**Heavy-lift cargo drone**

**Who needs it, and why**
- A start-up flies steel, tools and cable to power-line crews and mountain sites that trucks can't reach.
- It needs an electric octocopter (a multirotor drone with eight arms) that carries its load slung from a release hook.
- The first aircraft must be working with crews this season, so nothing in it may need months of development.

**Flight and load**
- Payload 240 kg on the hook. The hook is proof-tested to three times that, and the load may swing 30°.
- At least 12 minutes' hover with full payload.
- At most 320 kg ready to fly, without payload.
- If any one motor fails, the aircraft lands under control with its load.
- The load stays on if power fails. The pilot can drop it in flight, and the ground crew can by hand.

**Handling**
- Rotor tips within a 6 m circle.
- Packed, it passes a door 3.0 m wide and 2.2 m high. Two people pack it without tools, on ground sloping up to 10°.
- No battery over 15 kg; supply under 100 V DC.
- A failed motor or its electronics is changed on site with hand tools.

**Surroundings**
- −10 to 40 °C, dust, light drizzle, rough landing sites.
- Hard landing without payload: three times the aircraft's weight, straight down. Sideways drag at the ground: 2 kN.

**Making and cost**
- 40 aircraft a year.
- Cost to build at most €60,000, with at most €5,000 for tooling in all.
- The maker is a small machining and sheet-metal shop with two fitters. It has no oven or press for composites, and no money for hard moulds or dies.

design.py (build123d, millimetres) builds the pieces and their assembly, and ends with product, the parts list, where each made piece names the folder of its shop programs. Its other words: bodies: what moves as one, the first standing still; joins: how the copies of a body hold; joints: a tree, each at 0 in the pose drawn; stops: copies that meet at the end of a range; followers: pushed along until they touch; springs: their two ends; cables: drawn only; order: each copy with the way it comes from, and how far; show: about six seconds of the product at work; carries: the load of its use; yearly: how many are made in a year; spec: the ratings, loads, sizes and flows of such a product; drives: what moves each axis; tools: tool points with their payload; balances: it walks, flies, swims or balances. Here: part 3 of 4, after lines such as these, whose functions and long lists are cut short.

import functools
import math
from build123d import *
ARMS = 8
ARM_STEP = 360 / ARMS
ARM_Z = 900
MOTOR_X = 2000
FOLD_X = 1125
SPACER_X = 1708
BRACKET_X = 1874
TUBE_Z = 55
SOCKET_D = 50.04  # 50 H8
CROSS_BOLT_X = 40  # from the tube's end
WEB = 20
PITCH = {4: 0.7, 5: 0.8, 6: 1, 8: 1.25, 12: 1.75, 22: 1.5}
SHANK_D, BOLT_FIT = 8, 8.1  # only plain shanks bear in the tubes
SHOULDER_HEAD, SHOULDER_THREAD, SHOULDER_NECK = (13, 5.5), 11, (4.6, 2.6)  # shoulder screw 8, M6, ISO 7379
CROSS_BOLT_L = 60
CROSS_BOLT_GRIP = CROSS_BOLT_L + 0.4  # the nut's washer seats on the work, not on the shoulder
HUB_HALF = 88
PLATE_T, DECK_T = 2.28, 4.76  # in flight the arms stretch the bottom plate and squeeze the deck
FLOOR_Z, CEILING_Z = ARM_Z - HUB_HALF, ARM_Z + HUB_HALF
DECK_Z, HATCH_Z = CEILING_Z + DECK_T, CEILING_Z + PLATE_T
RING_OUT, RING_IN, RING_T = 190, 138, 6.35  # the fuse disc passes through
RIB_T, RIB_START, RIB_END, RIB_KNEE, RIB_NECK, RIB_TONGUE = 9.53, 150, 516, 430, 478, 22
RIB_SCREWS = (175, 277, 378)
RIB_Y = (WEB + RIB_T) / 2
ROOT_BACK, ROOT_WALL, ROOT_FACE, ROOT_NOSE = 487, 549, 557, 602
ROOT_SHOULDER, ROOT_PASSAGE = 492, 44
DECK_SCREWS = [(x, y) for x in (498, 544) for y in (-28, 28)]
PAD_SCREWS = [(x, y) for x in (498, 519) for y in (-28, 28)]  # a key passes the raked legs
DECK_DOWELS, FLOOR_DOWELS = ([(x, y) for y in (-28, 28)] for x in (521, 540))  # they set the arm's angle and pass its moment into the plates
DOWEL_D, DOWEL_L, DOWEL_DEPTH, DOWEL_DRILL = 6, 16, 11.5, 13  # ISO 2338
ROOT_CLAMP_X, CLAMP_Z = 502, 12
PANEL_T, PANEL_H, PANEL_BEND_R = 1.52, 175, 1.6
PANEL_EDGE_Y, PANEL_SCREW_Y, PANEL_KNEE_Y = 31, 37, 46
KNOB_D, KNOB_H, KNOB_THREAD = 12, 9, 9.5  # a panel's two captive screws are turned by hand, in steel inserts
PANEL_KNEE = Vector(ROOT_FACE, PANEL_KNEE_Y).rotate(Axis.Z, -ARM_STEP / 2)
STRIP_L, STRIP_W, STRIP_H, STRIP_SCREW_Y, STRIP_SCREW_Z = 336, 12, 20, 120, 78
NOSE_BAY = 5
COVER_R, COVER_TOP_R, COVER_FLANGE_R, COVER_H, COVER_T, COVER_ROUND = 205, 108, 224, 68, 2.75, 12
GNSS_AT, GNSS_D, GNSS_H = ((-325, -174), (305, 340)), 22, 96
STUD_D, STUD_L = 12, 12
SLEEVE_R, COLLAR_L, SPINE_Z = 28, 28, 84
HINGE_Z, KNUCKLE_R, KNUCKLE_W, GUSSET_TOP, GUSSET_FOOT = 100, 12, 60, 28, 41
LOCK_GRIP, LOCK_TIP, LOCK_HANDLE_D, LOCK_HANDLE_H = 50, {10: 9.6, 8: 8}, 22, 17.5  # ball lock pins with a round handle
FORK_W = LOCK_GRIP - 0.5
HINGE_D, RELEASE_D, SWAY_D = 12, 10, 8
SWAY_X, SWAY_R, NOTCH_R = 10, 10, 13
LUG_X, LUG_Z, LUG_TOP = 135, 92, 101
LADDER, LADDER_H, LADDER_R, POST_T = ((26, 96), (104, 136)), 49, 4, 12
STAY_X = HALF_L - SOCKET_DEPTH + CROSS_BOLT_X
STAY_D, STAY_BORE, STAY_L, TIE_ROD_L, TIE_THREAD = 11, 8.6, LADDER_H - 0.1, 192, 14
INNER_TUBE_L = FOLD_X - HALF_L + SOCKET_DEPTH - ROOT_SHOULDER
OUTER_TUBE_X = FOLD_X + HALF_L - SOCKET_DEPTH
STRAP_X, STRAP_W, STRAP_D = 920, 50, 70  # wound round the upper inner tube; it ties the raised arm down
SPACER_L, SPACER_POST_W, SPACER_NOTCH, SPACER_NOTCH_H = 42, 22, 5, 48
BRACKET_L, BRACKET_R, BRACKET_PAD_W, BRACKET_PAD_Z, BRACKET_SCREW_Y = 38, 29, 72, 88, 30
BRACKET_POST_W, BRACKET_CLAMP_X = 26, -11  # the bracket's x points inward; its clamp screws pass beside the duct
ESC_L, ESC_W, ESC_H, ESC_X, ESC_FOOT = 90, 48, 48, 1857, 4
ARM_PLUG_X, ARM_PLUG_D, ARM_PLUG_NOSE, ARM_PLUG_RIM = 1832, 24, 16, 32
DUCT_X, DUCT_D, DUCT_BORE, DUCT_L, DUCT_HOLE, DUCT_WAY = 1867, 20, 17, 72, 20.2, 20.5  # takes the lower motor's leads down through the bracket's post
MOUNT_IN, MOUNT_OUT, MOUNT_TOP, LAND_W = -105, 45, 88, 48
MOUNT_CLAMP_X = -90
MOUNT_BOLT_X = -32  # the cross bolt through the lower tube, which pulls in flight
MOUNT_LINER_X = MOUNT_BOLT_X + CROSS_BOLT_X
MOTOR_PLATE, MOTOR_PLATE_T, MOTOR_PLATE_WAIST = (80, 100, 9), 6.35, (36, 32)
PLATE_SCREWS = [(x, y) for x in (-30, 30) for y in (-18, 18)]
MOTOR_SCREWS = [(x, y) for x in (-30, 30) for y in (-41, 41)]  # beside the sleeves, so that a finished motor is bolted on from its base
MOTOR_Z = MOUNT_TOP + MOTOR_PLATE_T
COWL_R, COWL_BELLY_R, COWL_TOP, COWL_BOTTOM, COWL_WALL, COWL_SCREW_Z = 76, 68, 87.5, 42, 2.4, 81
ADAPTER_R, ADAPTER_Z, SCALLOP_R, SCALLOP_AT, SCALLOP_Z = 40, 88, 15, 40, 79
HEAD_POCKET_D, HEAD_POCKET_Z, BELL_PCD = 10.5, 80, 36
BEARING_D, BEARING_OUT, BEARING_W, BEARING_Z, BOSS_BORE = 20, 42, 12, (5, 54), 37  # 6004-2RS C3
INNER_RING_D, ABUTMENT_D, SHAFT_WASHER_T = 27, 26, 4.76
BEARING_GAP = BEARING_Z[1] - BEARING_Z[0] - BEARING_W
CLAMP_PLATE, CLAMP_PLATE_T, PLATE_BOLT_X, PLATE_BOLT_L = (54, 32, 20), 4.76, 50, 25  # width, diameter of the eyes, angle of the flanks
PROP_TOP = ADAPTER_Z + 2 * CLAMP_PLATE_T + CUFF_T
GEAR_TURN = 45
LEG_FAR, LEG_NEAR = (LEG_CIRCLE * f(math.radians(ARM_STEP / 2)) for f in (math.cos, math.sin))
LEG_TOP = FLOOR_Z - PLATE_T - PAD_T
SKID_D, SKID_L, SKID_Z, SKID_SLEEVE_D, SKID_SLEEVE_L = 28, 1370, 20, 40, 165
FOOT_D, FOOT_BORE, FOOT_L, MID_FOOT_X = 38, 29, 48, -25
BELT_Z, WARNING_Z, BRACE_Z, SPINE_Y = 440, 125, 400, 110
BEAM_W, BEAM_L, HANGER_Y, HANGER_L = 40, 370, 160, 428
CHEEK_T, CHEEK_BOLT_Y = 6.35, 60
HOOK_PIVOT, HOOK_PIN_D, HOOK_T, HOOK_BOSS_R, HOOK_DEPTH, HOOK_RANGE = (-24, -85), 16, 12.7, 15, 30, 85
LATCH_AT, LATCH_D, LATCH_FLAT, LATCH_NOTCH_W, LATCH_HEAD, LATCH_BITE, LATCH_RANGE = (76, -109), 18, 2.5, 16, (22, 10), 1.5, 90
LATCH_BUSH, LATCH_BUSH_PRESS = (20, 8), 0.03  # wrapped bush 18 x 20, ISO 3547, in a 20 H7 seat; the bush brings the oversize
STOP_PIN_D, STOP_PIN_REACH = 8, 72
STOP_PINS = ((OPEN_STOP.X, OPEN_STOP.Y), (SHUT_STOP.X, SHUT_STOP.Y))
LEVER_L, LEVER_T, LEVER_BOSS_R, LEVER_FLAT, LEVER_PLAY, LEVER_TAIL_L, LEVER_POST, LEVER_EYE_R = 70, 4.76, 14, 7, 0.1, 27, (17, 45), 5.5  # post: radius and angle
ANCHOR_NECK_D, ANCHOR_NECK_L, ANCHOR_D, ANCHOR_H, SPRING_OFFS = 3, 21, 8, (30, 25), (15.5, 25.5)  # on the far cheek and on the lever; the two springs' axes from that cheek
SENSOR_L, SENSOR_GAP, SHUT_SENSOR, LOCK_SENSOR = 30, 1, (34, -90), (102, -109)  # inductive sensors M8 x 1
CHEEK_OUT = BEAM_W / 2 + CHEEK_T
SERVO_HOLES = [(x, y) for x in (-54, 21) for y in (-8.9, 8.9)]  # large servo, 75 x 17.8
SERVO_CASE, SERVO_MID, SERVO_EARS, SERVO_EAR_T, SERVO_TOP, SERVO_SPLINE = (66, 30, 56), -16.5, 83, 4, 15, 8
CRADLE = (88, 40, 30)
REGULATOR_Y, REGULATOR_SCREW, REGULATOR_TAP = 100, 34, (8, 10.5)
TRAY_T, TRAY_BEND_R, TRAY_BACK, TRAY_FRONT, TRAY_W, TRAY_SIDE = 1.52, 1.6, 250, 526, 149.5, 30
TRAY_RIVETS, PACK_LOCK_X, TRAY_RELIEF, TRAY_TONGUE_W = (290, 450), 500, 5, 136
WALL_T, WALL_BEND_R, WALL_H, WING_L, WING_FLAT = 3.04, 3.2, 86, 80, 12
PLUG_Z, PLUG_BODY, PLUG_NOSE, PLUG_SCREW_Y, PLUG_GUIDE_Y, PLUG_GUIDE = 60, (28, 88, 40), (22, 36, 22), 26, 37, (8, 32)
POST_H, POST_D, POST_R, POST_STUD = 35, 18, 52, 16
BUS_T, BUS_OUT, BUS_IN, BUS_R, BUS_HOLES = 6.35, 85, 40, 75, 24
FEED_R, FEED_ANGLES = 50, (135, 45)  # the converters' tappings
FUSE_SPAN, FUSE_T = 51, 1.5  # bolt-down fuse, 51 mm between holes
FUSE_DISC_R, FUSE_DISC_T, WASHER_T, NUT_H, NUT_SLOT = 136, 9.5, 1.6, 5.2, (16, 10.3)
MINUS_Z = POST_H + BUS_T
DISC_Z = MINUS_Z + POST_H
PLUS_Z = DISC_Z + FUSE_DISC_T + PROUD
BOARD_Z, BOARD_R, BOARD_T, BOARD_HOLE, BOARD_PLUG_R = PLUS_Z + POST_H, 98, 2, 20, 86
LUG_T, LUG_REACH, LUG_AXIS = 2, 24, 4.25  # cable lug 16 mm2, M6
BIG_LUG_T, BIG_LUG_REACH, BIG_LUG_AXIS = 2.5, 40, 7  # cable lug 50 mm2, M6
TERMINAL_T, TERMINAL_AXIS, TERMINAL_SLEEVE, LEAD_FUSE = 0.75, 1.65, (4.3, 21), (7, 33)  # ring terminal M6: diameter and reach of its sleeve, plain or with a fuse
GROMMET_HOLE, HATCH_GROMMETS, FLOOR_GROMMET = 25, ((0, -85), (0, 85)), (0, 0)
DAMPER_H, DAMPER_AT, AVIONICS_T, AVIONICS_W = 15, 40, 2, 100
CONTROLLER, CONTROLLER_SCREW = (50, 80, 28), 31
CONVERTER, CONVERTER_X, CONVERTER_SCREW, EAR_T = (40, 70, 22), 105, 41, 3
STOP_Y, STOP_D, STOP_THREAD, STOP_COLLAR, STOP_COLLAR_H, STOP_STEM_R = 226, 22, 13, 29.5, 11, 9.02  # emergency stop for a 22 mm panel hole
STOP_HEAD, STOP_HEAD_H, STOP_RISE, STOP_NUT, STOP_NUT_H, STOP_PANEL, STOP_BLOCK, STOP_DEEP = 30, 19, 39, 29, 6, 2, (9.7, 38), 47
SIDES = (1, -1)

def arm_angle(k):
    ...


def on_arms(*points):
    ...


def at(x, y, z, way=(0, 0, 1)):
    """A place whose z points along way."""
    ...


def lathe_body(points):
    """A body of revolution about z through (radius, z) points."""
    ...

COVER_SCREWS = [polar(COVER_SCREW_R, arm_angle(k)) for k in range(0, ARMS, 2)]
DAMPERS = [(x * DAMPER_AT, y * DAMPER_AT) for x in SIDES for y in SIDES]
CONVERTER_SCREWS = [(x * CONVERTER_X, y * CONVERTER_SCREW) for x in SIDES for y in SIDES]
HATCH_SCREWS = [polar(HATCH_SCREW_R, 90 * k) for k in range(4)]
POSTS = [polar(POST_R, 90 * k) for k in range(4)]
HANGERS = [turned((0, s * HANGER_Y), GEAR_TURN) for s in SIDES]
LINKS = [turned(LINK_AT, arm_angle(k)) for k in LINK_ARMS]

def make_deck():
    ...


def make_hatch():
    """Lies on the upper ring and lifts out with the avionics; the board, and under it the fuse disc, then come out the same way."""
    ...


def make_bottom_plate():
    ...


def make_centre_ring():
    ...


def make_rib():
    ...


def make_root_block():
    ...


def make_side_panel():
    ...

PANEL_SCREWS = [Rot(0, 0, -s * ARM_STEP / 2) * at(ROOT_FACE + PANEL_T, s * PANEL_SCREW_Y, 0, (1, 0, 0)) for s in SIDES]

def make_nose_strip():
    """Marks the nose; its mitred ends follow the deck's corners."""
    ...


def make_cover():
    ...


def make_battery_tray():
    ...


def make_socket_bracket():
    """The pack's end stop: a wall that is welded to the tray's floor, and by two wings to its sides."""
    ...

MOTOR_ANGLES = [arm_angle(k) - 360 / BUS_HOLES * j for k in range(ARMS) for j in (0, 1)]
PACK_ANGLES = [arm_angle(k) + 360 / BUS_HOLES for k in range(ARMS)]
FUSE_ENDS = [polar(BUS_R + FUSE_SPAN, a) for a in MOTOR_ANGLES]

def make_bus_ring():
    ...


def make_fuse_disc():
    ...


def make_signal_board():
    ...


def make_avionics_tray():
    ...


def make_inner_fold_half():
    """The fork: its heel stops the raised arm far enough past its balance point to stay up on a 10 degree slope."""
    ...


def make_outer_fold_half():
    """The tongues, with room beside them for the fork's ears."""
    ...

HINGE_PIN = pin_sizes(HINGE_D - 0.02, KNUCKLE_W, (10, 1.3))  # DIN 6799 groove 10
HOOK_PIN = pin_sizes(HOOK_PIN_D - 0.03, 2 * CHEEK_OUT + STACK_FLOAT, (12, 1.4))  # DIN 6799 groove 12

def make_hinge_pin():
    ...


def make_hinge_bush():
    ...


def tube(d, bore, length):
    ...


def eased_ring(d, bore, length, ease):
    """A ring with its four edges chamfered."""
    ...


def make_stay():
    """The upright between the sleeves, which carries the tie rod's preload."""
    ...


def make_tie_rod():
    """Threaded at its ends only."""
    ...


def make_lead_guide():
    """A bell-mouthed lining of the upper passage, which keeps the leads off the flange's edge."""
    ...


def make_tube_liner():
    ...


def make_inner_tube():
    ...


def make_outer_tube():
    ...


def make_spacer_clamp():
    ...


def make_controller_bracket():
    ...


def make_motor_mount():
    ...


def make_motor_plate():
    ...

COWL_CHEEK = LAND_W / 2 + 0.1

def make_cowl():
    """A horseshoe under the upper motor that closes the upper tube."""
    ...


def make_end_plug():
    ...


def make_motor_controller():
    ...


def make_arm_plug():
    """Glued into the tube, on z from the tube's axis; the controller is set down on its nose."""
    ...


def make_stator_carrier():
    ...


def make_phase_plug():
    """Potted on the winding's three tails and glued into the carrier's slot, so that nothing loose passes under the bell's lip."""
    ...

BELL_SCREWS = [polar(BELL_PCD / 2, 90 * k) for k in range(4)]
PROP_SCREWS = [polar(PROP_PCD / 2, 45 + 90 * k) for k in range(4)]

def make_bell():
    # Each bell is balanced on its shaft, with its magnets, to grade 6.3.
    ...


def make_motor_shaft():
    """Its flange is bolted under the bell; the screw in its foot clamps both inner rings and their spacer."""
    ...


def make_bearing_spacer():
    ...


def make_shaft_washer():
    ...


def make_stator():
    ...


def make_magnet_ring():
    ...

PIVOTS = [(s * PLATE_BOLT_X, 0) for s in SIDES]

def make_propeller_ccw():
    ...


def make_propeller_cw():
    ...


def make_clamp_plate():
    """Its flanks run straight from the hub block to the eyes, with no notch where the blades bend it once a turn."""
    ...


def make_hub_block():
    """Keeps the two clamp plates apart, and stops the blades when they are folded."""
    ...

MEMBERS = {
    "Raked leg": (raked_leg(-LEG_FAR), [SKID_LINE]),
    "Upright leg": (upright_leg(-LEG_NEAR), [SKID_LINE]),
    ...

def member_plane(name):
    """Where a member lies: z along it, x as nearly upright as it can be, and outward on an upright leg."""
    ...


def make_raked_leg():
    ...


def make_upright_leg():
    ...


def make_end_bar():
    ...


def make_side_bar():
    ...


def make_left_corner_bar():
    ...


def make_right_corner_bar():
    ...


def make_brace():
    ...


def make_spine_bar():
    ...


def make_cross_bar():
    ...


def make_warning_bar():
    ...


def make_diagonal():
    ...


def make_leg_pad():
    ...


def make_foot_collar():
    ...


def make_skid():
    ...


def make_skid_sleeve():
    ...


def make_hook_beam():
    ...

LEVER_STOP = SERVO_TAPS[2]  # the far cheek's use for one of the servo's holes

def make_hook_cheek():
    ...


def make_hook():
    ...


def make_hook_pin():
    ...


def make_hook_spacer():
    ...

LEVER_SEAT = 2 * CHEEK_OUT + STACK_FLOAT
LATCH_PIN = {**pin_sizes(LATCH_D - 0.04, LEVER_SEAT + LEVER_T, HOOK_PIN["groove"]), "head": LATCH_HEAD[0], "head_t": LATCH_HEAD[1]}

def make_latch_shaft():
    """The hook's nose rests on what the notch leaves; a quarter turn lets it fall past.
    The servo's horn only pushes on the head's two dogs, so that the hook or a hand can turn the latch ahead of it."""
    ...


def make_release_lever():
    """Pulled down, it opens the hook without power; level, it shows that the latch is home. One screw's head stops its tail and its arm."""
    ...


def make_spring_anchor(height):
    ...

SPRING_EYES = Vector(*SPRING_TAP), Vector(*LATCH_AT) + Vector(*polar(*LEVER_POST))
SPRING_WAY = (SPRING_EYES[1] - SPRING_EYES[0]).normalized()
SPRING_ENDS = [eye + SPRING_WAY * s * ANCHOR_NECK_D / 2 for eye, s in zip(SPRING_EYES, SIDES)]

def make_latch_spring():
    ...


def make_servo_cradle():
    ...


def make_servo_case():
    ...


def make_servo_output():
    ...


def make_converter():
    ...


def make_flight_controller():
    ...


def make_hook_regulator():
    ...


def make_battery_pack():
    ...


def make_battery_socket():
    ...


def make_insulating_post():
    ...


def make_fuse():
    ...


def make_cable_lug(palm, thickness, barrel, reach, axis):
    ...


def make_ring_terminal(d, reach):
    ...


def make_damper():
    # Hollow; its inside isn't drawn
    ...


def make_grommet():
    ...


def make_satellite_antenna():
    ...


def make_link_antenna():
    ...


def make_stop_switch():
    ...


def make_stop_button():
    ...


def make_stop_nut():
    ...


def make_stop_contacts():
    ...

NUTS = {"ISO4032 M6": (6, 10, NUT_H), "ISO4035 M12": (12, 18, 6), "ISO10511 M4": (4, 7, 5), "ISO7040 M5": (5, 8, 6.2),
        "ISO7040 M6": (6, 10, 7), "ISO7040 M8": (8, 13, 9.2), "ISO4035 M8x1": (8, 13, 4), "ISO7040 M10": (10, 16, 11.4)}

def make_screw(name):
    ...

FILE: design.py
def keyed_screw(profile, key, depth):
    """A profile from the tip to the top of the head, with a hexagon socket."""
    with BuildPart() as screw:
        add(lathe_body([(0, profile[0][1]), *profile, (0, profile[-1][1])]))
        with BuildSketch(Plane.XY.offset(profile[-1][1])):
            RegularPolygon(key / 2, 6, major_radius=False)
        extrude(amount=-depth, mode=Mode.SUBTRACT)
    return screw.part


def make_shoulder_screw(length):
    (head, high), (neck, run), r = SHOULDER_HEAD, SHOULDER_NECK, (SHANK_D - 0.02) / 2
    return keyed_screw([(3, -length - SHOULDER_THREAD), (3, -length - run), (neck / 2, -length - run), (neck / 2, -length), (r - 0.25, -length), (r, 0.25 - length),
                        (r, 0), (head / 2, 0), (head / 2, high - 0.5), (head / 2 - 0.5, high)], 4, 3.3)


def make_panel_screw():
    # Drawn in one piece with its ferrule
    r = KNOB_D / 2
    return lathe_body([(0, -KNOB_THREAD), (2.5, -KNOB_THREAD), (2.5, 0), (r - 1.5, 0), (r - 1.5, 2), (r, 2), (r, KNOB_H, 1), (0, KNOB_H)])

@functools.cache
def make_nut(name):
    d, flats, high = NUTS[name]
    with BuildPart() as nut:
        with BuildSketch():
            RegularPolygon(flats / 2, 6, major_radius=False)
            Circle(d / 2, mode=Mode.SUBTRACT)
        extrude(amount=high)
    return nut.part


def make_e_clip(groove, outside, thickness):
    with BuildPart() as clip:
        add(tube(outside, groove, thickness))
        Box(0.85 * groove, outside, 2 * thickness, align=(Align.CENTER, Align.MIN, Align.CENTER), mode=Mode.SUBTRACT)
    return clip.part


def make_ball_lock_pin(d):
    # Drawn in one piece, with its balls pressed in
    r, top, tip = LOCK_HANDLE_D / 2, LOCK_HANDLE_H, -LOCK_GRIP - LOCK_TIP[d]
    return lathe_body([(0, top + 4), (4, top + 4), (4, top), (r, top, 1.5), (r, 2.5, 1.5), (d / 2 + 2, 2.5), (d / 2 + 2, 0), (d / 2, 0), (d / 2, tip + 1.5), (d / 2 - 1.5, tip), (0, tip)])


def make_rivet():
    grip = PLATE_T + TRAY_T
    return lathe_body([(0, 2.4), (2.2, 1.8), (3.5, 0), (2, 0), (2, -grip), (3.5, -grip), (2.2, -grip - 1.8), (0, -grip - 2.4)])


def make_thumb_screw():
    return lathe_body([(0, 15), (12, 15), (12, 10), (6, 10), (6, 0), (3, 0), (3, -16), (0, -16)])


def make_rod(d, length):
    return lathe_body([(0, 0), (d / 2, 0), (d / 2, length), (0, length)])


# ---------------------------------------------------------------- places

ARM = [Rot(0, 0, arm_angle(k)) * Pos(0, 0, ARM_Z) for k in range(ARMS)]
BAY = [Rot(0, 0, ARM_STEP * (k + 1)) * Pos(0, 0, FLOOR_Z) for k in range(ARMS)]
MOTOR = [arm * seat for arm in ARM for seat in (Pos(MOTOR_X, 0, MOTOR_Z), Pos(MOTOR_X, 0, -MOTOR_Z) * Rot(180, 0, 0))]
ROTOR_REST = [90 + {9: 13, 10: -1, 11: -1, 13: -2, 14: 3, 15: -6}.get(m, 0) for m in range(2 * ARMS)]  # blade to arm, seen from above
ROTOR = [motor * Rot(0, 0, SIDES[m % 2] * ROTOR_REST[m]) for m, motor in enumerate(MOTOR)]
SPIN = [1 if (m // 2 + m) % 2 == 0 else -1 for m in range(2 * ARMS)]  # 1: against the clock from above
PROP = [rotor * Pos(0, 0, (ADAPTER_Z + PROP_TOP) / 2) * Rot(180 * (m % 2), 0, 0) for m, rotor in enumerate(ROTOR)]
HALF_TURNS = [Location(), Rot(0, 0, 180)]
GEAR = Rot(0, 0, GEAR_TURN)
GEAR_SIDES = [GEAR, GEAR * Rot(0, 0, 180)]
HOOK = GEAR * Pos(0, 0, BELT_Z)
LEVELS = [Location(), Rot(180, 0, 0)]
ALONG_X = Location(Plane((0, 0, 0), x_dir=(0, 0, 1), z_dir=(1, 0, 0)))
BACK_X = Location(Plane((0, 0, 0), x_dir=(0, 0, 1), z_dir=(-1, 0, 0)))
INNER_HALF, OUTER_HALF = Pos(FOLD_X, 0, 0) * Rot(0, 0, 180), Pos(FOLD_X, 0, 0)
NOSE = BAY[NOSE_BAY] * Pos(PANEL_KNEE.X, 0, HUB_HALF + STRIP_SCREW_Z)
LATCH = HOOK * Location(Plane((-CHEEK_OUT, *LATCH_AT), x_dir=(0, 0, -1), z_dir=(-1, 0, 0)))
SERVO = HOOK * Location(Plane((-CHEEK_OUT - CRADLE[2] - SERVO_EAR_T, *LATCH_AT), x_dir=(0, 0, -1), z_dir=(1, 0, 0)))
SKID_LINES = [GEAR * Pos(0, -s * LEG_FAR, SKID_Z) for s in SIDES]
Y, MINUS_Y, MINUS_Z_WAY = (0, 1, 0), (0, -1, 0), (0, 0, -1)


def each(frames, *places):
    return [frame * place for frame in frames for place in places]


def copies(piece, places):
    return [piece.moved(place) for place in places]


def spots(points, z, way=(0, 0, 1)):
    return [at(x, y, z, way) for x, y in points]


def radial(angles, r, z):
    return [Rot(0, 0, a) * Pos(r, 0, FLOOR_Z + z) for a in angles]


def members(name, frames, *shifts):
    return each(frames, *[Pos(*shift) * Location(member_plane(name)) for shift in shifts or [(0, 0, 0)]])


def in_hook(x):
    return HOOK * Location(Plane.YZ.offset(x))


MINUS_LUGS = radial(MOTOR_ANGLES, BUS_R, MINUS_Z)
PACK_LUGS, PLUS_LUGS = (radial(PACK_ANGLES, BUS_R, z) for z in (MINUS_Z, PLUS_Z))
MINUS_FEEDS, PLUS_FEEDS = (each(radial(FEED_ANGLES, FEED_R, z), Rot(0, 0, 180)) for z in (MINUS_Z, PLUS_Z))
FUSES = radial(MOTOR_ANGLES, BUS_R, PLUS_Z)
FUSE_LUGS = each(FUSES, Pos(FUSE_SPAN, 0, FUSE_T))
MINUS_SCREWS = each(MINUS_LUGS, Pos(0, 0, LUG_T)) + each(PACK_LUGS, Pos(0, 0, BIG_LUG_T)) + each(MINUS_FEEDS, Pos(0, 0, TERMINAL_T))
PLUS_SCREWS = each(PLUS_LUGS, Pos(0, 0, BIG_LUG_T)) + each(PLUS_FEEDS, Pos(0, 0, TERMINAL_T)) + each(FUSES, Pos(0, 0, FUSE_T))
AVIONICS_Z = HATCH_Z + DAMPER_H + AVIONICS_T
MODULE_EARS = [(s * CONTROLLER_SCREW, 0, AVIONICS_Z, AVIONICS_T) for s in SIDES] + [(x, y, HATCH_Z, PLATE_T) for x, y in CONVERTER_SCREWS]
HANGER_SEAT = BELT_Z - BEAM_W / 2
HANGER_FOOT = HANGER_SEAT - 15
ROOT_BOLTS = each(ARM, *[at(ROOT_SHOULDER + CROSS_BOLT_X, CROSS_BOLT_GRIP / 2, s * TUBE_Z, Y) for s in SIDES])
MOUNT_BOLTS = each(ARM, at(MOTOR_X + MOUNT_BOLT_X, CROSS_BOLT_GRIP / 2, -TUBE_Z, Y))
PIVOT_BOLTS = each(ROTOR, *spots(PIVOTS, PROP_TOP))
LEVER_X = LEVER_SEAT - CHEEK_OUT
SENSORS = [HOOK * at(HOOK_T / 2 + SENSOR_GAP, *SHUT_SENSOR, (1, 0, 0)), HOOK * at(LEVER_X - SENSOR_GAP, *LOCK_SENSOR, (-1, 0, 0))]


def beyond(bolts, grip):
    """The places of washers or nuts on the far side of a grip."""
    return each(bolts, at(0, 0, -grip, MINUS_Z_WAY))


# Screws and rods are of grade 8.8 or better. Screws in tapped holes and the antennas' nuts go on with medium threadlocker;
# the panels' and the packs' hand screws don't. The tubes go into their sockets wet, with jointing compound at the mouths and windows.
FASTENERS = {
    "Deck screw": "ISO7380 M6x14", "Pad screw": "ISO4762 M6x20", "Ring screw": "ISO7380 M5x20", "Rib screw": "ISO7380 M5x12",
    "Root clamp screw": "ISO4762 M6x30", "Root nut": "ISO7040 M6", "Mount nut": "ISO7040 M6", "Plate nut": "ISO7040 M6",
    "Strip screw": "ISO7380 M4x8", "Cover screw": "ISO7380 M4x8", "Hatch screw": "ISO7380 M4x8", "Lug screw": "ISO4762 M6x20",
    "Tie nut": "ISO7040 M8", "Clamp screw": "ISO4762 M5x20", "Bracket screw": "ISO4762 M5x25", "Mount screw": "ISO4762 M6x20", "Controller screw": "ISO4762 M4x12",
    "Cowl screw": "ISO7380 M4x10", "Motor screw": "ISO4762 M6x20", "Bell screw": "ISO4762 M6x12", "Propeller screw": "ISO7380 M6x35",
    "Motor plate screw": "ISO10642 M6x16", "Shaft screw": "ISO7380 M8x16", "Lever stop": "ISO4762 M5x8", "Sensor nut": "ISO4035 M8x1",
    "Skid bolt": "ISO4762 M5x45", "Skid nut": "ISO7040 M5", "Hanger nut": "ISO7040 M10",
    "Cheek bolt": "ISO4762 M10x65", "Cheek nut": "ISO7040 M10", "Servo screw": "ISO4762 M5x40", "Regulator screw": "ISO7380 M4x8",
    "Socket screw": "ISO10642 M4x10", "Bus screw": "ISO4762 M6x8", "Fuse stud": "ISO4762 M6x25", "Stud nut": "ISO4032 M6", "Fuse nut": "ISO7040 M6",
    "Post nut": "ISO7040 M6", "Board screw": "ISO7380 M6x12", "Damper nut": "ISO10511 M4", "Avionics screw": "ISO4762 M4x12",
    "Avionics nut": "ISO10511 M4", "Antenna nut": "ISO4035 M12",
}


def fasteners(name, places):
    size = FASTENERS[name]
    return copies(make_nut(size) if size in NUTS else make_screw(size), places)


if __name__ == "__main__":
    liner, post, washer, cross_bolt = make_tube_liner(), make_insulating_post(), tube(12, 6.4, WASHER_T), make_shoulder_screw(CROSS_BOLT_L)
    lug, big_lug = make_cable_lug(12, LUG_T, 8, LUG_REACH, LUG_AXIS), make_cable_lug(18, BIG_LUG_T, 13, BIG_LUG_REACH, BIG_LUG_AXIS)
    hub_faces = ((DECK_Z - ARM_Z, (0, 0, 1)), (-HUB_HALF - PLATE_T, MINUS_Z_WAY))
    tube_lines = [arm * level * Pos(0, 0, TUBE_Z) for arm in ARM for level in LEVELS]
    halves = each(ARM, INNER_HALF, OUTER_HALF)
    dowel_foot = HUB_HALF - DOWEL_DEPTH
    assembly = Compound(children=[
        Pos(0, 0, FLOOR_Z - PLATE_T) * make_bottom_plate(),  # Bottom plate-1
        Pos(0, 0, CEILING_Z) * make_deck(),  # Deck-1
        Pos(0, 0, CEILING_Z) * make_hatch(),  # Hatch-1
        *copies(make_centre_ring(), [Pos(0, 0, FLOOR_Z), Pos(0, 0, CEILING_Z - RING_T)]),  # Centre ring
        *copies(make_rib(), each(ARM, Location(Plane.XZ.offset(-WEB / 2 - RIB_T)))),  # Rib
        *copies(make_root_block(), ARM),  # Root block
        *copies(make_side_panel(), each(BAY, Pos(0, 0, HUB_HALF))),  # Side panel
        NOSE * Pos(PANEL_T + STRIP_W / 2, 0, 0) * make_nose_strip(),  # Nose strip-1
        Pos(0, 0, DECK_Z) * make_cover(),  # Cover-1
        *fasteners("Deck screw", spots(on_arms(*DECK_SCREWS), DECK_Z)),  # Deck screw
        *fasteners("Hatch screw", spots(HATCH_SCREWS, HATCH_Z)),  # Hatch screw
        *copies(washer, spots(on_arms(*PAD_SCREWS), LEG_TOP, MINUS_Z_WAY)),  # Pad washer
        *fasteners("Pad screw", spots(on_arms(*PAD_SCREWS), LEG_TOP - WASHER_T, MINUS_Z_WAY)),  # Pad screw
        *fasteners("Ring screw", [arm * at(RIB_SCREWS[0], RIB_Y, z, way) for z, way in hub_faces for arm in ARM]),  # Ring screw
        *fasteners("Rib screw", [arm * at(x, RIB_Y, z, way) for z, way in hub_faces for arm in ARM for x in RIB_SCREWS[1:]]),  # Rib screw
        *fasteners("Root clamp screw", each(ARM, *[at(ROOT_CLAMP_X, WEB / 2 + RIB_T, s * CLAMP_Z, Y) for s in SIDES])),  # Root clamp screw
        *copies(make_rod(DOWEL_D, DOWEL_L), each(ARM, *spots(DECK_DOWELS, dowel_foot), *spots(FLOOR_DOWELS, -dowel_foot, MINUS_Z_WAY))),  # Root dowel
        *copies(cross_bolt, ROOT_BOLTS),  # Root bolt
        *copies(washer, beyond(ROOT_BOLTS, CROSS_BOLT_GRIP)),  # Root washer
        *fasteners("Root nut", beyond(ROOT_BOLTS, CROSS_BOLT_GRIP + WASHER_T)),  # Root nut
        *copies(tube(8, 5, ROOT_FACE - ROOT_WALL), each(ARM, *[at(ROOT_WALL, s * PANEL_SCREW_Y, 0, (1, 0, 0)) for s in SIDES])),  # Panel insert
        *copies(make_panel_screw(), each(each(BAY, Pos(0, 0, HUB_HALF)), *PANEL_SCREWS)),  # Panel screw
        *fasteners("Strip screw", [NOSE * at(0, s * STRIP_SCREW_Y, 0, (-1, 0, 0)) for s in SIDES]),  # Strip screw
        *fasteners("Cover screw", spots(COVER_SCREWS, DECK_Z + COVER_T)),  # Cover screw

        *copies(make_inner_tube(), each(tube_lines, Pos(ROOT_SHOULDER, 0, 0) * ALONG_X)),  # Inner tube
        *copies(make_outer_tube(), each(tube_lines, Pos(OUTER_TUBE_X, 0, 0) * ALONG_X)),  # Outer tube
        *copies(tube(STRAP_D, SOCKET_D, STRAP_W), each(tube_lines[::2], Pos(STRAP_X, 0, 0) * ALONG_X)),  # Arm strap
        *copies(liner, each(tube_lines, Pos(ROOT_SHOULDER, 0, 0) * ALONG_X * Rot(0, 0, 90), Pos(ROOT_SHOULDER + INNER_TUBE_L, 0, 0) * BACK_X,
                            Pos(OUTER_TUBE_X, 0, 0) * ALONG_X, Pos(MOTOR_X + MOUNT_LINER_X, 0, 0) * BACK_X * Rot(0, 0, 90))),  # Tube liner
        *copies(make_inner_fold_half(), halves[::2]),  # Inner fold half
        *copies(make_outer_fold_half(), halves[1::2]),  # Outer fold half
        *copies(make_lead_guide(), each(halves, at(0.2, 0, TUBE_Z, (1, 0, 0)))),  # Lead guide
        *copies(make_stay(), each(halves, Pos(STAY_X, 0, -LADDER_H / 2))),  # Stay
        *copies(make_hinge_bush(), each(ARM, *[at(FOLD_X, s * WEB / 2, HINGE_Z, (0, s, 0)) for s in SIDES])),  # Hinge bush
        *copies(make_hinge_pin(), each(ARM, at(FOLD_X, KNUCKLE_W / 2, HINGE_Z, Y))),  # Hinge pin
        *copies(make_e_clip(10, 20, 1.2), each(ARM, at(FOLD_X, KNUCKLE_W / 2 - HINGE_PIN["grip"], HINGE_Z, MINUS_Y))),  # Hinge clip
        *copies(make_ball_lock_pin(RELEASE_D), each(ARM, at(FOLD_X, FORK_W / 2, -HINGE_Z, Y))),  # Release pin
        *copies(make_ball_lock_pin(SWAY_D), each(ARM, at(FOLD_X + SWAY_X, FORK_W / 2, 0, Y))),  # Sway pin
        *fasteners("Lug screw", each(halves, *[at(LUG_X, WEB / 2, s * LUG_Z, Y) for s in SIDES])),  # Lug screw
        *copies(make_tie_rod(), each(halves, Pos(STAY_X, 0, -TIE_ROD_L / 2))),  # Tie rod
        *fasteners("Tie nut", each(halves, *[at(STAY_X, 0, s * SPINE_Z, (0, 0, s)) for s in SIDES])),  # Tie nut
        *copies(make_spacer_clamp(), each(ARM, Pos(SPACER_X, 0, 0) * Rot(0, 180, 0))),  # Spacer clamp
        *copies(make_controller_bracket(), each(ARM, Pos(BRACKET_X, 0, 0) * Rot(0, 180, 0))),  # Controller bracket
        *fasteners("Clamp screw", each(ARM, *[at(SPACER_X, SPACER_POST_W / 2, s * CLAMP_Z, Y) for s in SIDES])),  # Clamp screw
        *fasteners("Bracket screw", each(ARM, *[at(BRACKET_X - BRACKET_CLAMP_X, BRACKET_POST_W / 2, s * CLAMP_Z, Y) for s in SIDES])),  # Bracket screw
        *copies(make_motor_mount(), each(ARM, Pos(MOTOR_X, 0, 0))),  # Motor mount
        *fasteners("Mount screw", each(ARM, *[at(MOTOR_X + MOUNT_CLAMP_X, WEB / 2, s * CLAMP_Z, Y) for s in SIDES])),  # Mount screw
        *copies(cross_bolt, MOUNT_BOLTS),  # Mount bolt
        *copies(washer, beyond(MOUNT_BOLTS, CROSS_BOLT_GRIP)),  # Mount washer
        *fasteners("Mount nut", beyond(MOUNT_BOLTS, CROSS_BOLT_GRIP + WASHER_T)),  # Mount nut
        *copies(make_motor_plate(), each(MOTOR, Pos(0, 0, -MOTOR_PLATE_T))),  # Motor plate
        *fasteners("Motor plate screw", each(MOTOR, *spots(PLATE_SCREWS, -0.03))),  # Motor plate screw
        *copies(make_cowl(), each(ARM, Pos(MOTOR_X, 0, 0))),  # Cowl
        *fasteners("Cowl screw", each(ARM, *[at(MOTOR_X, s * (COWL_CHEEK + COWL_WALL), COWL_SCREW_Z, (0, s, 0)) for s in SIDES])),  # Cowl screw
        *copies(make_end_plug(), each(ARM, at(MOTOR_X + MOUNT_OUT, 0, -TUBE_Z, (1, 0, 0)))),  # End plug
        *copies(tube(DUCT_D, DUCT_BORE, DUCT_L), each(ARM, Pos(DUCT_X, 0, -DUCT_L / 2))),  # Lead duct
        *copies(make_arm_plug(), each(tube_lines, Pos(ARM_PLUG_X, 0, 0))),  # Arm plug
        *copies(make_motor_controller(), each(each(ARM, *LEVELS), Pos(ESC_X, 0, BRACKET_PAD_Z))),  # Motor controller
        *fasteners("Controller screw", each(each(ARM, *LEVELS), *[Pos(BRACKET_X, s * BRACKET_SCREW_Y, BRACKET_PAD_Z + ESC_FOOT) for s in SIDES])),  # Controller screw

        *copies(make_stator_carrier(), MOTOR),  # Stator carrier
        *copies(make_stator(), MOTOR),  # Stator
        *copies(make_phase_plug(), MOTOR),  # Phase plug
        *copies(eased_ring(BEARING_OUT, INNER_RING_D + 0.4, BEARING_W, 0.6), each(MOTOR, *[Pos(0, 0, z) for z in BEARING_Z])),  # Bearing outer ring
        *copies(eased_ring(INNER_RING_D, BEARING_D, BEARING_W, 0.6), each(MOTOR, *[Pos(0, 0, z) for z in BEARING_Z])),  # Bearing inner ring
        *copies(make_motor_shaft(), ROTOR),  # Motor shaft
        *copies(make_bearing_spacer(), each(ROTOR, Pos(0, 0, BEARING_Z[1] - BEARING_GAP))),  # Bearing spacer
        *copies(make_shaft_washer(), each(ROTOR, Pos(0, 0, BEARING_Z[0] - SHAFT_WASHER_T))),  # Shaft washer
        *fasteners("Shaft screw", each(ROTOR, at(0, 0, BEARING_Z[0] - SHAFT_WASHER_T, MINUS_Z_WAY))),  # Shaft screw
        *copies(make_bell(), ROTOR),  # Bell
        *copies(make_magnet_ring(), ROTOR),  # Magnet ring
        *fasteners("Motor screw", each(MOTOR, *spots(MOTOR_SCREWS, -MOTOR_PLATE_T, MINUS_Z_WAY))),  # Motor screw
        *fasteners("Bell screw", each(ROTOR, *spots(BELL_SCREWS, HEAD_POCKET_Z))),  # Bell screw
        *copies(make_propeller_ccw(), each([p for p, hand in zip(PROP, SPIN) if hand > 0], *HALF_TURNS)),  # Propeller CCW
        *copies(make_propeller_cw(), each([p for p, hand in zip(PROP, SPIN) if hand < 0], *HALF_TURNS)),  # Propeller CW
        *copies(make_clamp_plate(), each(ROTOR, Pos(0, 0, ADAPTER_Z), Pos(0, 0, PROP_TOP - CLAMP_PLATE_T))),  # Clamp plate
        *copies(make_hub_block(), each(ROTOR, Pos(0, 0, ADAPTER_Z + CLAMP_PLATE_T))),  # Hub block
        *fasteners("Propeller screw", each(ROTOR, *spots(PROP_SCREWS, PROP_TOP))),  # Propeller screw
        *copies(make_shoulder_screw(PLATE_BOLT_L), PIVOT_BOLTS),  # Plate bolt
        *copies(washer, beyond(PIVOT_BOLTS, PROP_TOP - ADAPTER_Z)),  # Plate washer
        *fasteners("Plate nut", beyond(PIVOT_BOLTS, PROP_TOP - ADAPTER_Z + WASHER_T)),  # Plate nut

        *copies(make_raked_leg(), members("Raked leg", GEAR_SIDES, (0, 0, 0), (2 * LEG_FAR, 0, 0))),  # Raked leg
        *copies(make_upright_leg(), members("Upright leg", GEAR_SIDES, (0, 0, 0), (2 * LEG_NEAR, 0, 0))),  # Upright leg
        *copies(make_end_bar(), members("End bar", GEAR_SIDES)),  # End bar
        *copies(make_side_bar(), members("Side bar", GEAR_SIDES)),  # Side bar
        *copies(make_left_corner_bar(), members("Left corner bar", GEAR_SIDES)),  # Left corner bar
        *copies(make_right_corner_bar(), members("Right corner bar", GEAR_SIDES)),  # Right corner bar
        *copies(make_brace(), members("Brace", [GEAR], (0, 0, 0), (0, 2 * LEG_FAR, 0))),  # Brace
        *copies(make_spine_bar(), members("Spine bar", GEAR_SIDES, (0, 0, 0), (0, 2 * SPINE_Y, 0))),  # Spine bar
        *copies(make_cross_bar(), members("Cross bar", GEAR_SIDES)),  # Cross bar
        *copies(make_warning_bar(), members("Warning bar", GEAR_SIDES)),  # Warning bar
        *copies(make_diagonal(), members("Diagonal", GEAR_SIDES)),  # Diagonal
        HOOK * make_hook_beam(),  # Hook beam-1
        *copies(make_leg_pad(), each(ARM, Pos(0, 0, LEG_TOP - ARM_Z))),  # Leg pad
        *copies(make_foot_collar(), each(SKID_LINES, *[Pos(x - FOOT_L / 2, 0, 0) * ALONG_X for x in (-LEG_FAR, LEG_FAR, -LEG_NEAR, LEG_NEAR, MID_FOOT_X)])),  # Foot collar
        *copies(make_skid(), each(SKID_LINES, Pos(-SKID_L / 2, 0, 0) * ALONG_X)),  # Skid
        *copies(make_skid_sleeve(), each(SKID_LINES, *[at(s * SKID_L / 2, 0, 0, (s, 0, 0)) for s in SIDES])),  # Skid sleeve
        *fasteners("Skid bolt", each(SKID_LINES, at(MID_FOOT_X, -FOOT_D / 2, 0, MINUS_Y))),  # Skid bolt
        *fasteners("Skid nut", each(SKID_LINES, at(MID_FOOT_X, FOOT_D / 2, 0, Y))),  # Skid nut

        *copies(make_rod(10, -HANGER_L), spots(HANGERS, HANGER_FOOT + HANGER_L)),  # Hanger
        *fasteners("Hanger nut", spots(HANGERS, HANGER_SEAT, MINUS_Z_WAY) + spots(HANGERS, FLOOR_Z + RING_T)),  # Hanger nut
        *copies(make_hook_cheek(), [in_hook(-CHEEK_OUT), in_hook(BEAM_W / 2)]),  # Hook cheek
        *fasteners("Cheek bolt", [HOOK * at(-CHEEK_OUT, s * CHEEK_BOLT_Y, 0, (-1, 0, 0)) for s in SIDES]),  # Cheek bolt
        *fasteners("Cheek nut", [HOOK * at(CHEEK_OUT, s * CHEEK_BOLT_Y, 0, (1, 0, 0)) for s in SIDES]),  # Cheek nut
        in_hook(-HOOK_T / 2) * make_hook(),  # Hook-1
        HOOK * at(-CHEEK_OUT, *HOOK_PIVOT, (-1, 0, 0)) * make_hook_pin(),  # Hook pin-1
        *copies(make_hook_spacer(), [HOOK * at(s * BEAM_W / 2, *HOOK_PIVOT, (-s, 0, 0)) for s in SIDES]),  # Hook spacer
        *copies(make_rod(STOP_PIN_D, 50), [HOOK * at(-25, *p, (1, 0, 0)) for p in STOP_PINS]),  # Stop pin
        LATCH * make_latch_shaft(),  # Latch shaft-1
        *copies(tube(LATCH_BUSH[0] + LATCH_BUSH_PRESS, LATCH_D + 0.02, LATCH_BUSH[1]), [HOOK * at(-s * CHEEK_OUT, *LATCH_AT, (s, 0, 0)) for s in SIDES]),  # Latch bush
        in_hook(LEVER_X) * Pos(*LATCH_AT) * make_release_lever(),  # Release lever-1
        *copies(make_e_clip(12, 23, 1.3), [HOOK * at(pin["grip"] - CHEEK_OUT, *p, (1, 0, 0)) for pin, p in ((HOOK_PIN, HOOK_PIVOT), (LATCH_PIN, LATCH_AT))]),  # Hook clip
        *fasteners("Lever stop", [in_hook(CHEEK_OUT) * Pos(*LEVER_STOP)]),  # Lever stop
        in_hook(CHEEK_OUT) * Pos(SPRING_EYES[0]) * make_spring_anchor(ANCHOR_H[0]),  # Cheek anchor-1
        in_hook(LEVER_X + LEVER_T) * Pos(SPRING_EYES[1]) * make_spring_anchor(ANCHOR_H[1]),  # Lever anchor-1
        *copies(make_latch_spring(), [in_hook(CHEEK_OUT + off) * at(*SPRING_ENDS[0], SPRING_WAY) for off in SPRING_OFFS]),  # Latch spring
        *copies(make_rod(8, SENSOR_L), SENSORS),  # Hook sensor
        *fasteners("Sensor nut", [HOOK * at(CHEEK_OUT, *SHUT_SENSOR, (1, 0, 0)), HOOK * at(BEAM_W / 2, *LOCK_SENSOR, (-1, 0, 0))]),  # Sensor nut
        SERVO * Pos(0, 0, SERVO_EAR_T) * make_servo_cradle(),  # Servo cradle-1
        SERVO * make_servo_case(),  # Servo case-1
        SERVO * make_servo_output(),  # Servo output-1
        *fasteners("Servo screw", each([SERVO], *spots(SERVO_HOLES, 0, MINUS_Z_WAY))),  # Servo screw
        HOOK * Pos(0, REGULATOR_Y, BEAM_W / 2) * make_hook_regulator(),  # Hook regulator-1
        *fasteners("Regulator screw", [HOOK * Pos(0, REGULATOR_Y + s * REGULATOR_SCREW, BEAM_W / 2 + EAR_T) for s in SIDES]),  # Regulator screw

        *copies(make_battery_tray(), BAY),  # Battery tray
        *copies(make_rivet(), each(BAY, *[Pos(x, 0, TRAY_T) for x in TRAY_RIVETS])),  # Tray rivet
        *copies(make_socket_bracket(), BAY),  # Socket bracket
        *copies(make_battery_socket(), each(BAY, Pos(TRAY_BACK - WALL_T, 0, PLUG_Z))),  # Battery socket
        *fasteners("Socket screw", each(BAY, *[at(TRAY_BACK - 0.02, s * PLUG_SCREW_Y, PLUG_Z, (1, 0, 0)) for s in SIDES])),  # Socket screw
        *copies(make_battery_pack(), each(BAY, Pos(0, 0, TRAY_T))),  # Battery pack

        *copies(make_thumb_screw(), each(BAY, at(PACK_LOCK_X, 0, -PLATE_T, MINUS_Z_WAY))),  # Pack lock screw
        *copies(post, [p for z in (0, MINUS_Z, PLUS_Z) for p in spots(POSTS, FLOOR_Z + z)]),  # Insulating post
        *fasteners("Post nut", spots(POSTS, FLOOR_Z - PLATE_T, MINUS_Z_WAY)),  # Post nut
        *copies(make_bus_ring(), [Pos(0, 0, FLOOR_Z + z - BUS_T) for z in (MINUS_Z, PLUS_Z)]),  # Bus ring
        Pos(0, 0, FLOOR_Z + DISC_Z) * make_fuse_disc(),  # Fuse disc-1
        *copies(make_fuse(), FUSES),  # Fuse
        *copies(lug, MINUS_LUGS),  # Minus lug
        *copies(big_lug, PACK_LUGS),  # Pack lug
        *copies(big_lug, PLUS_LUGS),  # Plus lug
        *copies(lug, FUSE_LUGS),  # Fuse lug
        *copies(make_ring_terminal(*TERMINAL_SLEEVE), MINUS_FEEDS),  # Converter terminal
        *copies(make_ring_terminal(*LEAD_FUSE), PLUS_FEEDS),  # Converter fuse
        *fasteners("Bus screw", MINUS_SCREWS + PLUS_SCREWS),  # Bus screw
        *copies(washer, spots(FUSE_ENDS, FLOOR_Z + DISC_Z, MINUS_Z_WAY)),  # Stud washer
        *fasteners("Fuse stud", spots(FUSE_ENDS, FLOOR_Z + DISC_Z - WASHER_T, MINUS_Z_WAY)),  # Fuse stud
        *fasteners("Stud nut", each(FUSES, Pos(FUSE_SPAN, 0, -NUT_H) * Rot(0, 0, 90))),  # Stud nut
        *fasteners("Fuse nut", each(FUSE_LUGS, Pos(0, 0, LUG_T))),  # Fuse nut
        Pos(0, 0, FLOOR_Z + BOARD_Z) * make_signal_board(),  # Signal board-1
        *fasteners("Board screw", spots(POSTS, FLOOR_Z + BOARD_Z + BOARD_T)),  # Board screw
        *copies(make_grommet(), spots(HATCH_GROMMETS, HATCH_Z) + spots([FLOOR_GROMMET], FLOOR_Z)),  # Grommet
        *copies(make_damper(), spots(DAMPERS, HATCH_Z)),  # Damper
        *fasteners("Damper nut", spots(DAMPERS, CEILING_Z, MINUS_Z_WAY) + spots(DAMPERS, AVIONICS_Z)),  # Damper nut
        Pos(0, 0, AVIONICS_Z - AVIONICS_T) * make_avionics_tray(),  # Avionics tray-1
        Pos(0, 0, AVIONICS_Z) * Rot(0, 0, 90) * make_flight_controller(),  # Flight controller-1
        *copies(make_converter(), [Pos(s * CONVERTER_X, 0, HATCH_Z) for s in SIDES]),  # Converter
        *fasteners("Avionics screw", [Pos(x, y, z + EAR_T) for x, y, z, _ in MODULE_EARS]),  # Avionics screw
        *fasteners("Avionics nut", [at(x, y, z - sheet, MINUS_Z_WAY) for x, y, z, sheet in MODULE_EARS]),  # Avionics nut
        *copies(make_satellite_antenna(), spots(GNSS_AT, DECK_Z)),  # Satellite antenna
        *copies(make_link_antenna(), spots(LINKS, FLOOR_Z - PLATE_T, MINUS_Z_WAY)),  # Link antenna
        *fasteners("Antenna nut", spots(GNSS_AT, CEILING_Z, MINUS_Z_WAY) + spots(LINKS, FLOOR_Z)),  # Antenna nut
        Pos(0, STOP_Y, DECK_Z) * make_stop_switch(),  # Stop switch-1
        Pos(0, STOP_Y, DECK_Z) * make_stop_button(),  # Stop button-1
        Pos(0, STOP_Y, CEILING_Z + STOP_PANEL) * make_stop_nut(),  # Stop nut-1
        Pos(0, STOP_Y, DECK_Z) * make_stop_contacts(),  # Stop contacts-1
    ])


# ---------------------------------------------------------------- product

def made(folder, material, finish):
    return {"folder": folder, "material": material, "finish": finish}


def bought(name, material, finish, grams, *threads, pitch=None):
    entry = {"bought": name, "material": material, "finish": finish, "grams": grams}
    listed = [{"male": male, "d": d, "pitch": pitch or PITCH[d], "from": list(a), "to": list(b)} for male, d, a, b in threads]
    return {**entry, "threads": listed} if threads else entry


AL, HARD_AL, SHEET_AL, STEEL = "aluminium 6061-T6", "aluminium 7075-T6", "aluminium 5052-H32", "alloy steel 42CrMo4"
RED, BLACK, WHITE, SLATE = "#a3141f anodised", "#17181b anodised", "#ece9e2 paint", "#46536a anodised"
CARBON, BLADE_COLOUR, PLASTIC = "#3a3d45 plastic", "#2c3548 plastic", "#1b1c1f plastic"
MOTOR_KIT = "frameless outrunner motor 155 x 22, 36 slots, 42 poles, 50 KV, 66.6 V, 5.5 kW, 13 kW peak"
SERVO_KIT = "servo 66 x 30, steel gears, digital, 180 deg, 9.6 N m and 5.4 A stalled at 7.4 V, with bar horn"
STOP_KIT = "emergency stop button 22 mm, 30 mm head, twist release, 1 NC"
LUG, BIG_LUG = bought("cable lug 16 mm2, M6", "copper", "tin", 6), bought("cable lug 50 mm2, M6", "copper", "tin", 24)
ANCHOR_STUD = (True, 5, (0, 0, 0), (0, 0, -4.5))
ANTENNA_STUD = (True, STUD_D, (0, 0, 0), (0, 0, -STUD_L))


def shoulder_screw(length, grams):
    thread = (True, 6, (0, 0, -length - SHOULDER_NECK[1]), (0, 0, -length - SHOULDER_THREAD))
    return bought(f"shoulder screw 8 x {length}, M6, ISO 7379, hardened stainless", "stainless steel 420", "stainless steel", grams, thread)


PIECES = {
    "Bottom plate": made("bottom_plate", HARD_AL, BLACK),
    "Deck": made("deck", HARD_AL, SLATE),
    "Hatch": made("hatch", HARD_AL, "aluminium"),
    "Centre ring": made("centre_ring", HARD_AL, "aluminium"),
    "Rib": made("rib", AL, "aluminium"),
    "Root block": made("root_block", HARD_AL, RED),
    "Root dowel": {"bought": f"ISO2338 {DOWEL_D}x{DOWEL_L}", "finish": "stainless steel"},
    "Root bolt": shoulder_screw(CROSS_BOLT_L, 30), "Mount bolt": shoulder_screw(CROSS_BOLT_L, 30), "Plate bolt": shoulder_screw(PLATE_BOLT_L, 17),
    "Panel insert": bought("key-locking threaded insert M5 in M8 x 8, stainless", "stainless steel 303", "stainless steel", 2,
                           *[(male, d, (0, 0, 0), (0, 0, ROOT_FACE - ROOT_WALL)) for male, d in ((True, 8), (False, 5))]),
    "Panel screw": bought("captive panel screw M5, knurled head 12, stainless with an aluminium cap and a locking patch", "stainless steel 304", RED, 5,
                          (True, 5, (0, 0, 0), (0, 0, -KNOB_THREAD))),
    "Side panel": made("side_panel", SHEET_AL, RED),
    "Nose strip": made("nose_strip", AL, "#262b36 anodised"),
    "Cover": made("cover", "ASA", "#222a38 plastic"),
    "Inner tube": bought("roll-wrapped carbon tube 50 x 46 x 613 with a glass outer ply, cross-drilled", "carbon fibre", CARBON, 286),
    "Outer tube": bought("roll-wrapped carbon tube 50 x 46 x 880 with a glass outer ply, cross-drilled", "carbon fibre", CARBON, 410),
    "Arm strap": bought("hook-and-loop cinch strap 50 x 900, back to back, with ring", "PA6", "red plastic", 60),  # drawn wound up, as it flies
    "Tube liner": made("tube_liner", AL, "aluminium"),
    "Inner fold half": made("inner_fold_half", HARD_AL, RED),
    "Outer fold half": made("outer_fold_half", HARD_AL, RED),
    "Stay": made("stay", AL, RED),
    "Tie rod": made("tie_rod", "stainless steel 304", "stainless steel"),
    "Lead guide": made("lead_guide", "phenolic laminate", PLASTIC),  # shrinks as the aluminium does, and so stays tight in frost
    "Lead duct": bought(f"rigid PVC conduit 20 x 1.5, black, cut {DUCT_L} long", "PVC", PLASTIC, 9),
    "Hinge bush": made("hinge_bush", "phosphor bronze", "bronze"),
    "Hinge pin": made("hinge_pin", "stainless steel 420", "stainless steel"),
    "Hinge clip": {"bought": "DIN6799 10"},
    "Release pin": bought("ball lock pin 10 x 50, round handle, stainless, 43 kN double shear", "stainless steel 304", RED, 51),
    "Sway pin": bought("ball lock pin 8 x 50, round handle, stainless, 28 kN double shear", "stainless steel 304", RED, 35),
    "Spacer clamp": made("spacer_clamp", AL, RED),
    "Controller bracket": made("controller_bracket", AL, BLACK),
    "Motor mount": made("motor_mount", HARD_AL, RED),
    "Motor plate": made("motor_plate", HARD_AL, RED),
    "Cowl": made("cowl", "ASA", PLASTIC),
    "End plug": bought("ribbed rubber end plug for round tube 50 x 1.5", "rubber", "#33353a rubber", 14),
    "Motor controller": bought("plug-in motor controller, sensorless FOC, 54 to 80 V, 160 A, 280 A peak, potted, with isolated pulse input", "aluminium", BLACK, 450),
    "Arm plug": bought("keyed power plug, 2 poles 100 A, 250 A peak, and 2 signal pins, sealed, for a 25 mm hole", "PA6-GF30 V0", PLASTIC, 38),
    "Phase plug": bought("motor plug, 3 poles of 8 mm, 160 A, 280 A peak, potted", "PA6-GF30 V0", PLASTIC, 55),
    "Stator carrier": made("stator_carrier", AL, BLACK),
    "Stator": bought(MOTOR_KIT, "electrical steel and copper", "copper", 1200),
    "Magnet ring": bought(MOTOR_KIT, "steel and neodymium magnets", "steel", 435),
    "Bearing outer ring": {"bought": "BEARING 6004"},  # sealed on both sides, with C3 play for the tight seats
    "Bearing inner ring": {"bought": "BEARING 6004"},
    "Motor shaft": made("motor_shaft", "stainless steel 420", "stainless steel"),
    "Bearing spacer": made("bearing_spacer", "stainless steel 304", "stainless steel"),
    "Shaft washer": made("shaft_washer", "stainless steel 304", "stainless steel"),
    "Bell": made("bell", HARD_AL, BLACK),
    # The blades come in balanced pairs.
    "Propeller CCW": bought("carbon folding propeller blade 57 x 20 inch, counter-clockwise", "carbon fibre", BLADE_COLOUR, 220),
    "Propeller CW": bought("carbon folding propeller blade 57 x 20 inch, clockwise", "carbon fibre", BLADE_COLOUR, 220),
    "Clamp plate": made("clamp_plate", HARD_AL, BLACK),
    "Hub block": made("hub_block", AL, BLACK),
    **{name: made(name.lower().replace(" ", "_"), AL, WHITE) for name in [*MEMBERS, "Hook beam", "Leg pad", "Foot collar"]},
    "Warning bar": made("warning_bar", AL, "#d9ae1c paint"),  # coated white with the frame, then wrapped in warning tape
    "Skid": made("skid", AL, "#3c3e43 anodised"),
    "Skid sleeve": bought("rubber end sleeve for tube 28, 165 long", "rubber", "#55575b rubber", 125),
    "Hanger": {"bought": f"ROD M10x{HANGER_L}"},
    "Hook cheek": made("hook_cheek", HARD_AL, "aluminium"),
    "Hook": made("hook", STEEL, "zinc steel"),
    "Hook pin": made("hook_pin", "stainless steel 420", "stainless steel"),
    "Hook spacer": made("hook_spacer", "acetal (POM)", PLASTIC),
    "Stop pin": {"bought": "ISO2338 8x50"},
    "Latch shaft": made("latch_shaft", "stainless steel 420", "stainless steel"),
    "Latch bush": bought("wrapped plain bush 18 x 20 x 8, PTFE-lined, ISO 3547", "steel and PTFE", "steel", 3.5),
    "Release lever": made("release_lever", "stainless steel 304", "red paint"),
    "Latch spring": made("latch_spring", "stainless steel 304", "stainless steel"),
    "Cheek anchor": bought("spring anchor M5 x 30, grooved, stainless", "stainless steel 303", "stainless steel", 6, ANCHOR_STUD),
    "Lever anchor": bought("spring anchor M5 x 25, grooved, stainless", "stainless steel 303", "stainless steel", 4, ANCHOR_STUD),
    "Hook sensor": bought("inductive sensor M8 x 1 x 30, 2 mm, flush, NPN, 10 to 30 V", "stainless steel 303", "stainless steel", 9, (True, 8, (0, 0, 0), (0, 0, SENSOR_L)), pitch=1),
    "Hook clip": {"bought": "DIN6799 12"},
    "Servo cradle": made("servo_cradle", "ASA", PLASTIC),
    "Servo case": bought(SERVO_KIT, "aluminium", BLACK, 165),
    "Servo output": bought(SERVO_KIT, "steel", "steel", 14),
    "Hook regulator": bought("servo regulator with two inputs, 12 V to 7.4 V, 8 A, potted", "aluminium", BLACK, 110),
    "Battery tray": made("battery_tray", SHEET_AL, "aluminium"),
    "Socket bracket": made("socket_bracket", SHEET_AL, "aluminium"),
    "Tray rivet": {"bought": f"RIVET 4x{PLATE_T + TRAY_T:g}"},
    "Battery socket": bought("blind-mate battery socket, 2 poles 100 V, 220 A, 500 A peak, and 4 signal pins, floating contacts, two guide pins", "PA6-GF30 V0", "#d07a1a plastic", 180,
                             *[(False, 4, (0, s * PLUG_SCREW_Y, 0), (-9, s * PLUG_SCREW_Y, 0)) for s in SIDES]),
    "Battery pack": bought("lithium battery pack 18S, 66.6 V, 44 Ah, 220 A, 500 A peak, with protection board, thermistor, fuse, precharge, remote switch and CAN",
                           "lithium pouch cells in a PC-ABS V0 case", "#2a2c30 plastic", 12500, (False, 6, (PACK_LOCK_X, 0, 0), (PACK_LOCK_X, 0, 15))),
    "Pack lock screw": bought("knurled thumb screw DIN 464 M6 x 16, with a nylon locking patch", "stainless steel 304", "stainless steel", 28, (True, 6, (0, 0, 0), (0, 0, -16))),
    "Insulating post": bought("insulating post M6 x 35, male and female, 600 V", "polyester, glass-filled", "#8a2a1e plastic", 20,
                              (True, 6, (0, 0, 0), (0, 0, -POST_STUD)), (False, 6, (0, 0, POST_H), (0, 0, POST_H - 14))),
    "Bus ring": made("bus_ring", "copper", "tin"),
    "Fuse disc": made("fuse_disc", "phenolic laminate", "#6b4423 plastic"),
    "Fuse": bought("bolt-down fuse 150 A, 80 V", "copper", "#3f7d4e plastic", 12),
    **{f"{name} washer": {"bought": "ISO7089 M6"} for name in ("Stud", "Pad", "Root", "Mount", "Plate")},
    "Converter terminal": bought("insulated ring terminal M6 for 1 mm2", "copper", "tin", 1),
    "Converter fuse": bought("in-line fuse 5 A, 150 V DC, sealed on an M6 ring terminal", "copper", "tin", 4),
    "Minus lug": LUG, "Fuse lug": LUG, "Pack lug": BIG_LUG, "Plus lug": BIG_LUG,
    "Signal board": made("signal_board", "FR4", "green"),
    "Grommet": bought("rubber grommet for a 25 mm hole, 25 x 19, 2.4 mm panel", "rubber", "black rubber", 4),
    # Under 0.17 kg the four dampers swing at 15 Hz, half the rotors' rate in hover and a quarter of the blades'.
    "Damper": bought("hollow silicone instrument damper 15 x 15, 0.4 N/mm, two M4 studs 10 mm", "steel and silicone", "black rubber", 4,
                     (True, 4, (0, 0, 0), (0, 0, -10)), (True, 4, (0, 0, DAMPER_H), (0, 0, DAMPER_H + 10))),
    "Avionics tray": made("avionics_tray", "phenolic laminate", "#2d4a36 plastic"),
    "Flight controller": bought("flight controller with two 5 V 1 A inputs, two CAN ports, three inertial sensors, barometer, two satellite receivers, radio link", "aluminium", "#b8641c anodised", 130),
    "Converter": bought("isolated converter 36 to 100 V in, 12 V 8 A out", "aluminium", "aluminium", 120),
    "Satellite antenna": bought("helical satellite antenna, M12 stud", "ABS", PLASTIC, 35, ANTENNA_STUD),
    "Link antenna": bought("radio link antenna, M12 stud", "ABS", "#3a3f47 plastic", 35, ANTENNA_STUD),
    "Stop switch": bought(STOP_KIT, "PA6", PLASTIC, 14, (True, STOP_D, (0, 0, -STOP_THREAD), (0, 0, -0.5))),
    "Stop button": bought(STOP_KIT, "PA6", "red plastic", 9),
    "Stop nut": bought(STOP_KIT, "PA6", "grey plastic", 4, (False, STOP_D, (0, 0, -STOP_PANEL - STOP_NUT_H), (0, 0, -STOP_PANEL))),
    "Stop contacts": bought(STOP_KIT, "PA6", "grey plastic", 17),
    **{name: {"bought": size, "finish": "blackened steel"} for name, size in FASTENERS.items()},
}


def nth(piece, k, count=1):
    """The names of the k-th set of count copies."""
    return [f"{piece}-{k * count + i + 1}" for i in range(count)]


def one(piece, k):
    return f"{piece}-{k + 1}"


def point(frame, x=0, y=0, z=0):
    return [round(v, 3) for v in (frame * Pos(x, y, z)).position]


def heading(frame, x, y, z):
    return [round(v, 6) for v in ((frame * Pos(x, y, z)).position - frame.position).normalized()]


def put(names, frame, way, travel):
    return {"put": [names] if isinstance(names, str) else names, "from": heading(frame, *way), "travel": travel}


def group(name, first, steps, frame, way, travel):
    """Built aside, then brought in as one."""
    return [{"group": name, "steps": [{"put": [first]}, *steps]}, put("@" + name, frame, way, travel)]


WORLD, X, MINUS_X, Z = Location(), (1, 0, 0), (-1, 0, 0), (0, 0, 1)


def blades_of(m):
    return nth("Propeller CCW" if SPIN[m] > 0 else "Propeller CW", SPIN[:m].count(SPIN[m]), 2)


def rotor_name(m):
    return f"{('upper', 'lower')[m % 2]} rotor {m // 2 + 1}"


def blade_name(m, i):
    return f"{rotor_name(m)} blade {i + 1}"


def rotor_body(m):
    sets = {"Bell": 1, "Magnet ring": 1, "Motor shaft": 1, "Bearing spacer": 1, "Shaft washer": 1, "Shaft screw": 1, "Bell screw": 4, "Bearing inner ring": 2,
            "Clamp plate": 2, "Hub block": 1, "Propeller screw": 4, "Plate bolt": 2, "Plate washer": 2, "Plate nut": 2}
    return [name for piece, count in sets.items() for name in nth(piece, m, count)]


def arm_body(k):
    sets = {"Outer fold half": 1, "Hinge bush": 2, "Outer tube": 2, "Spacer clamp": 1, "Controller bracket": 1, "Clamp screw": 2, "Bracket screw": 2, "Motor mount": 1, "Mount screw": 2,
            "Mount bolt": 1, "Mount washer": 1, "Mount nut": 1, "Motor plate": 2, "Motor plate screw": 8, "Lead duct": 1, "Arm plug": 2, "Phase plug": 2,
            "Cowl": 1, "Cowl screw": 2, "End plug": 1, "Motor controller": 2, "Controller screw": 4, "Stator carrier": 2, "Stator": 2, "Bearing outer ring": 4, "Motor screw": 8}
    return ([name for piece, count in sets.items() for name in nth(piece, k, count)] + nth("Tube liner", 4 * k + 1, 2) + nth("Tube liner", 4 * k + 3, 2)
            + nth("Lug screw", 2 * k + 1, 2) + nth("Tie nut", 2 * k + 1, 2) + [one(p, 2 * k + 1) for p in ("Stay", "Tie rod", "Lead guide")])


BODIES = {"frame": ["Bottom plate-1"], "hook": ["Hook-1"], "latch": ["Latch shaft-1", "Release lever-1", "Lever anchor-1", "Hook clip-2"], "release": ["Servo output-1"]}
JOINTS, JOINS, STOPS, DRIVES = [], [], [], []
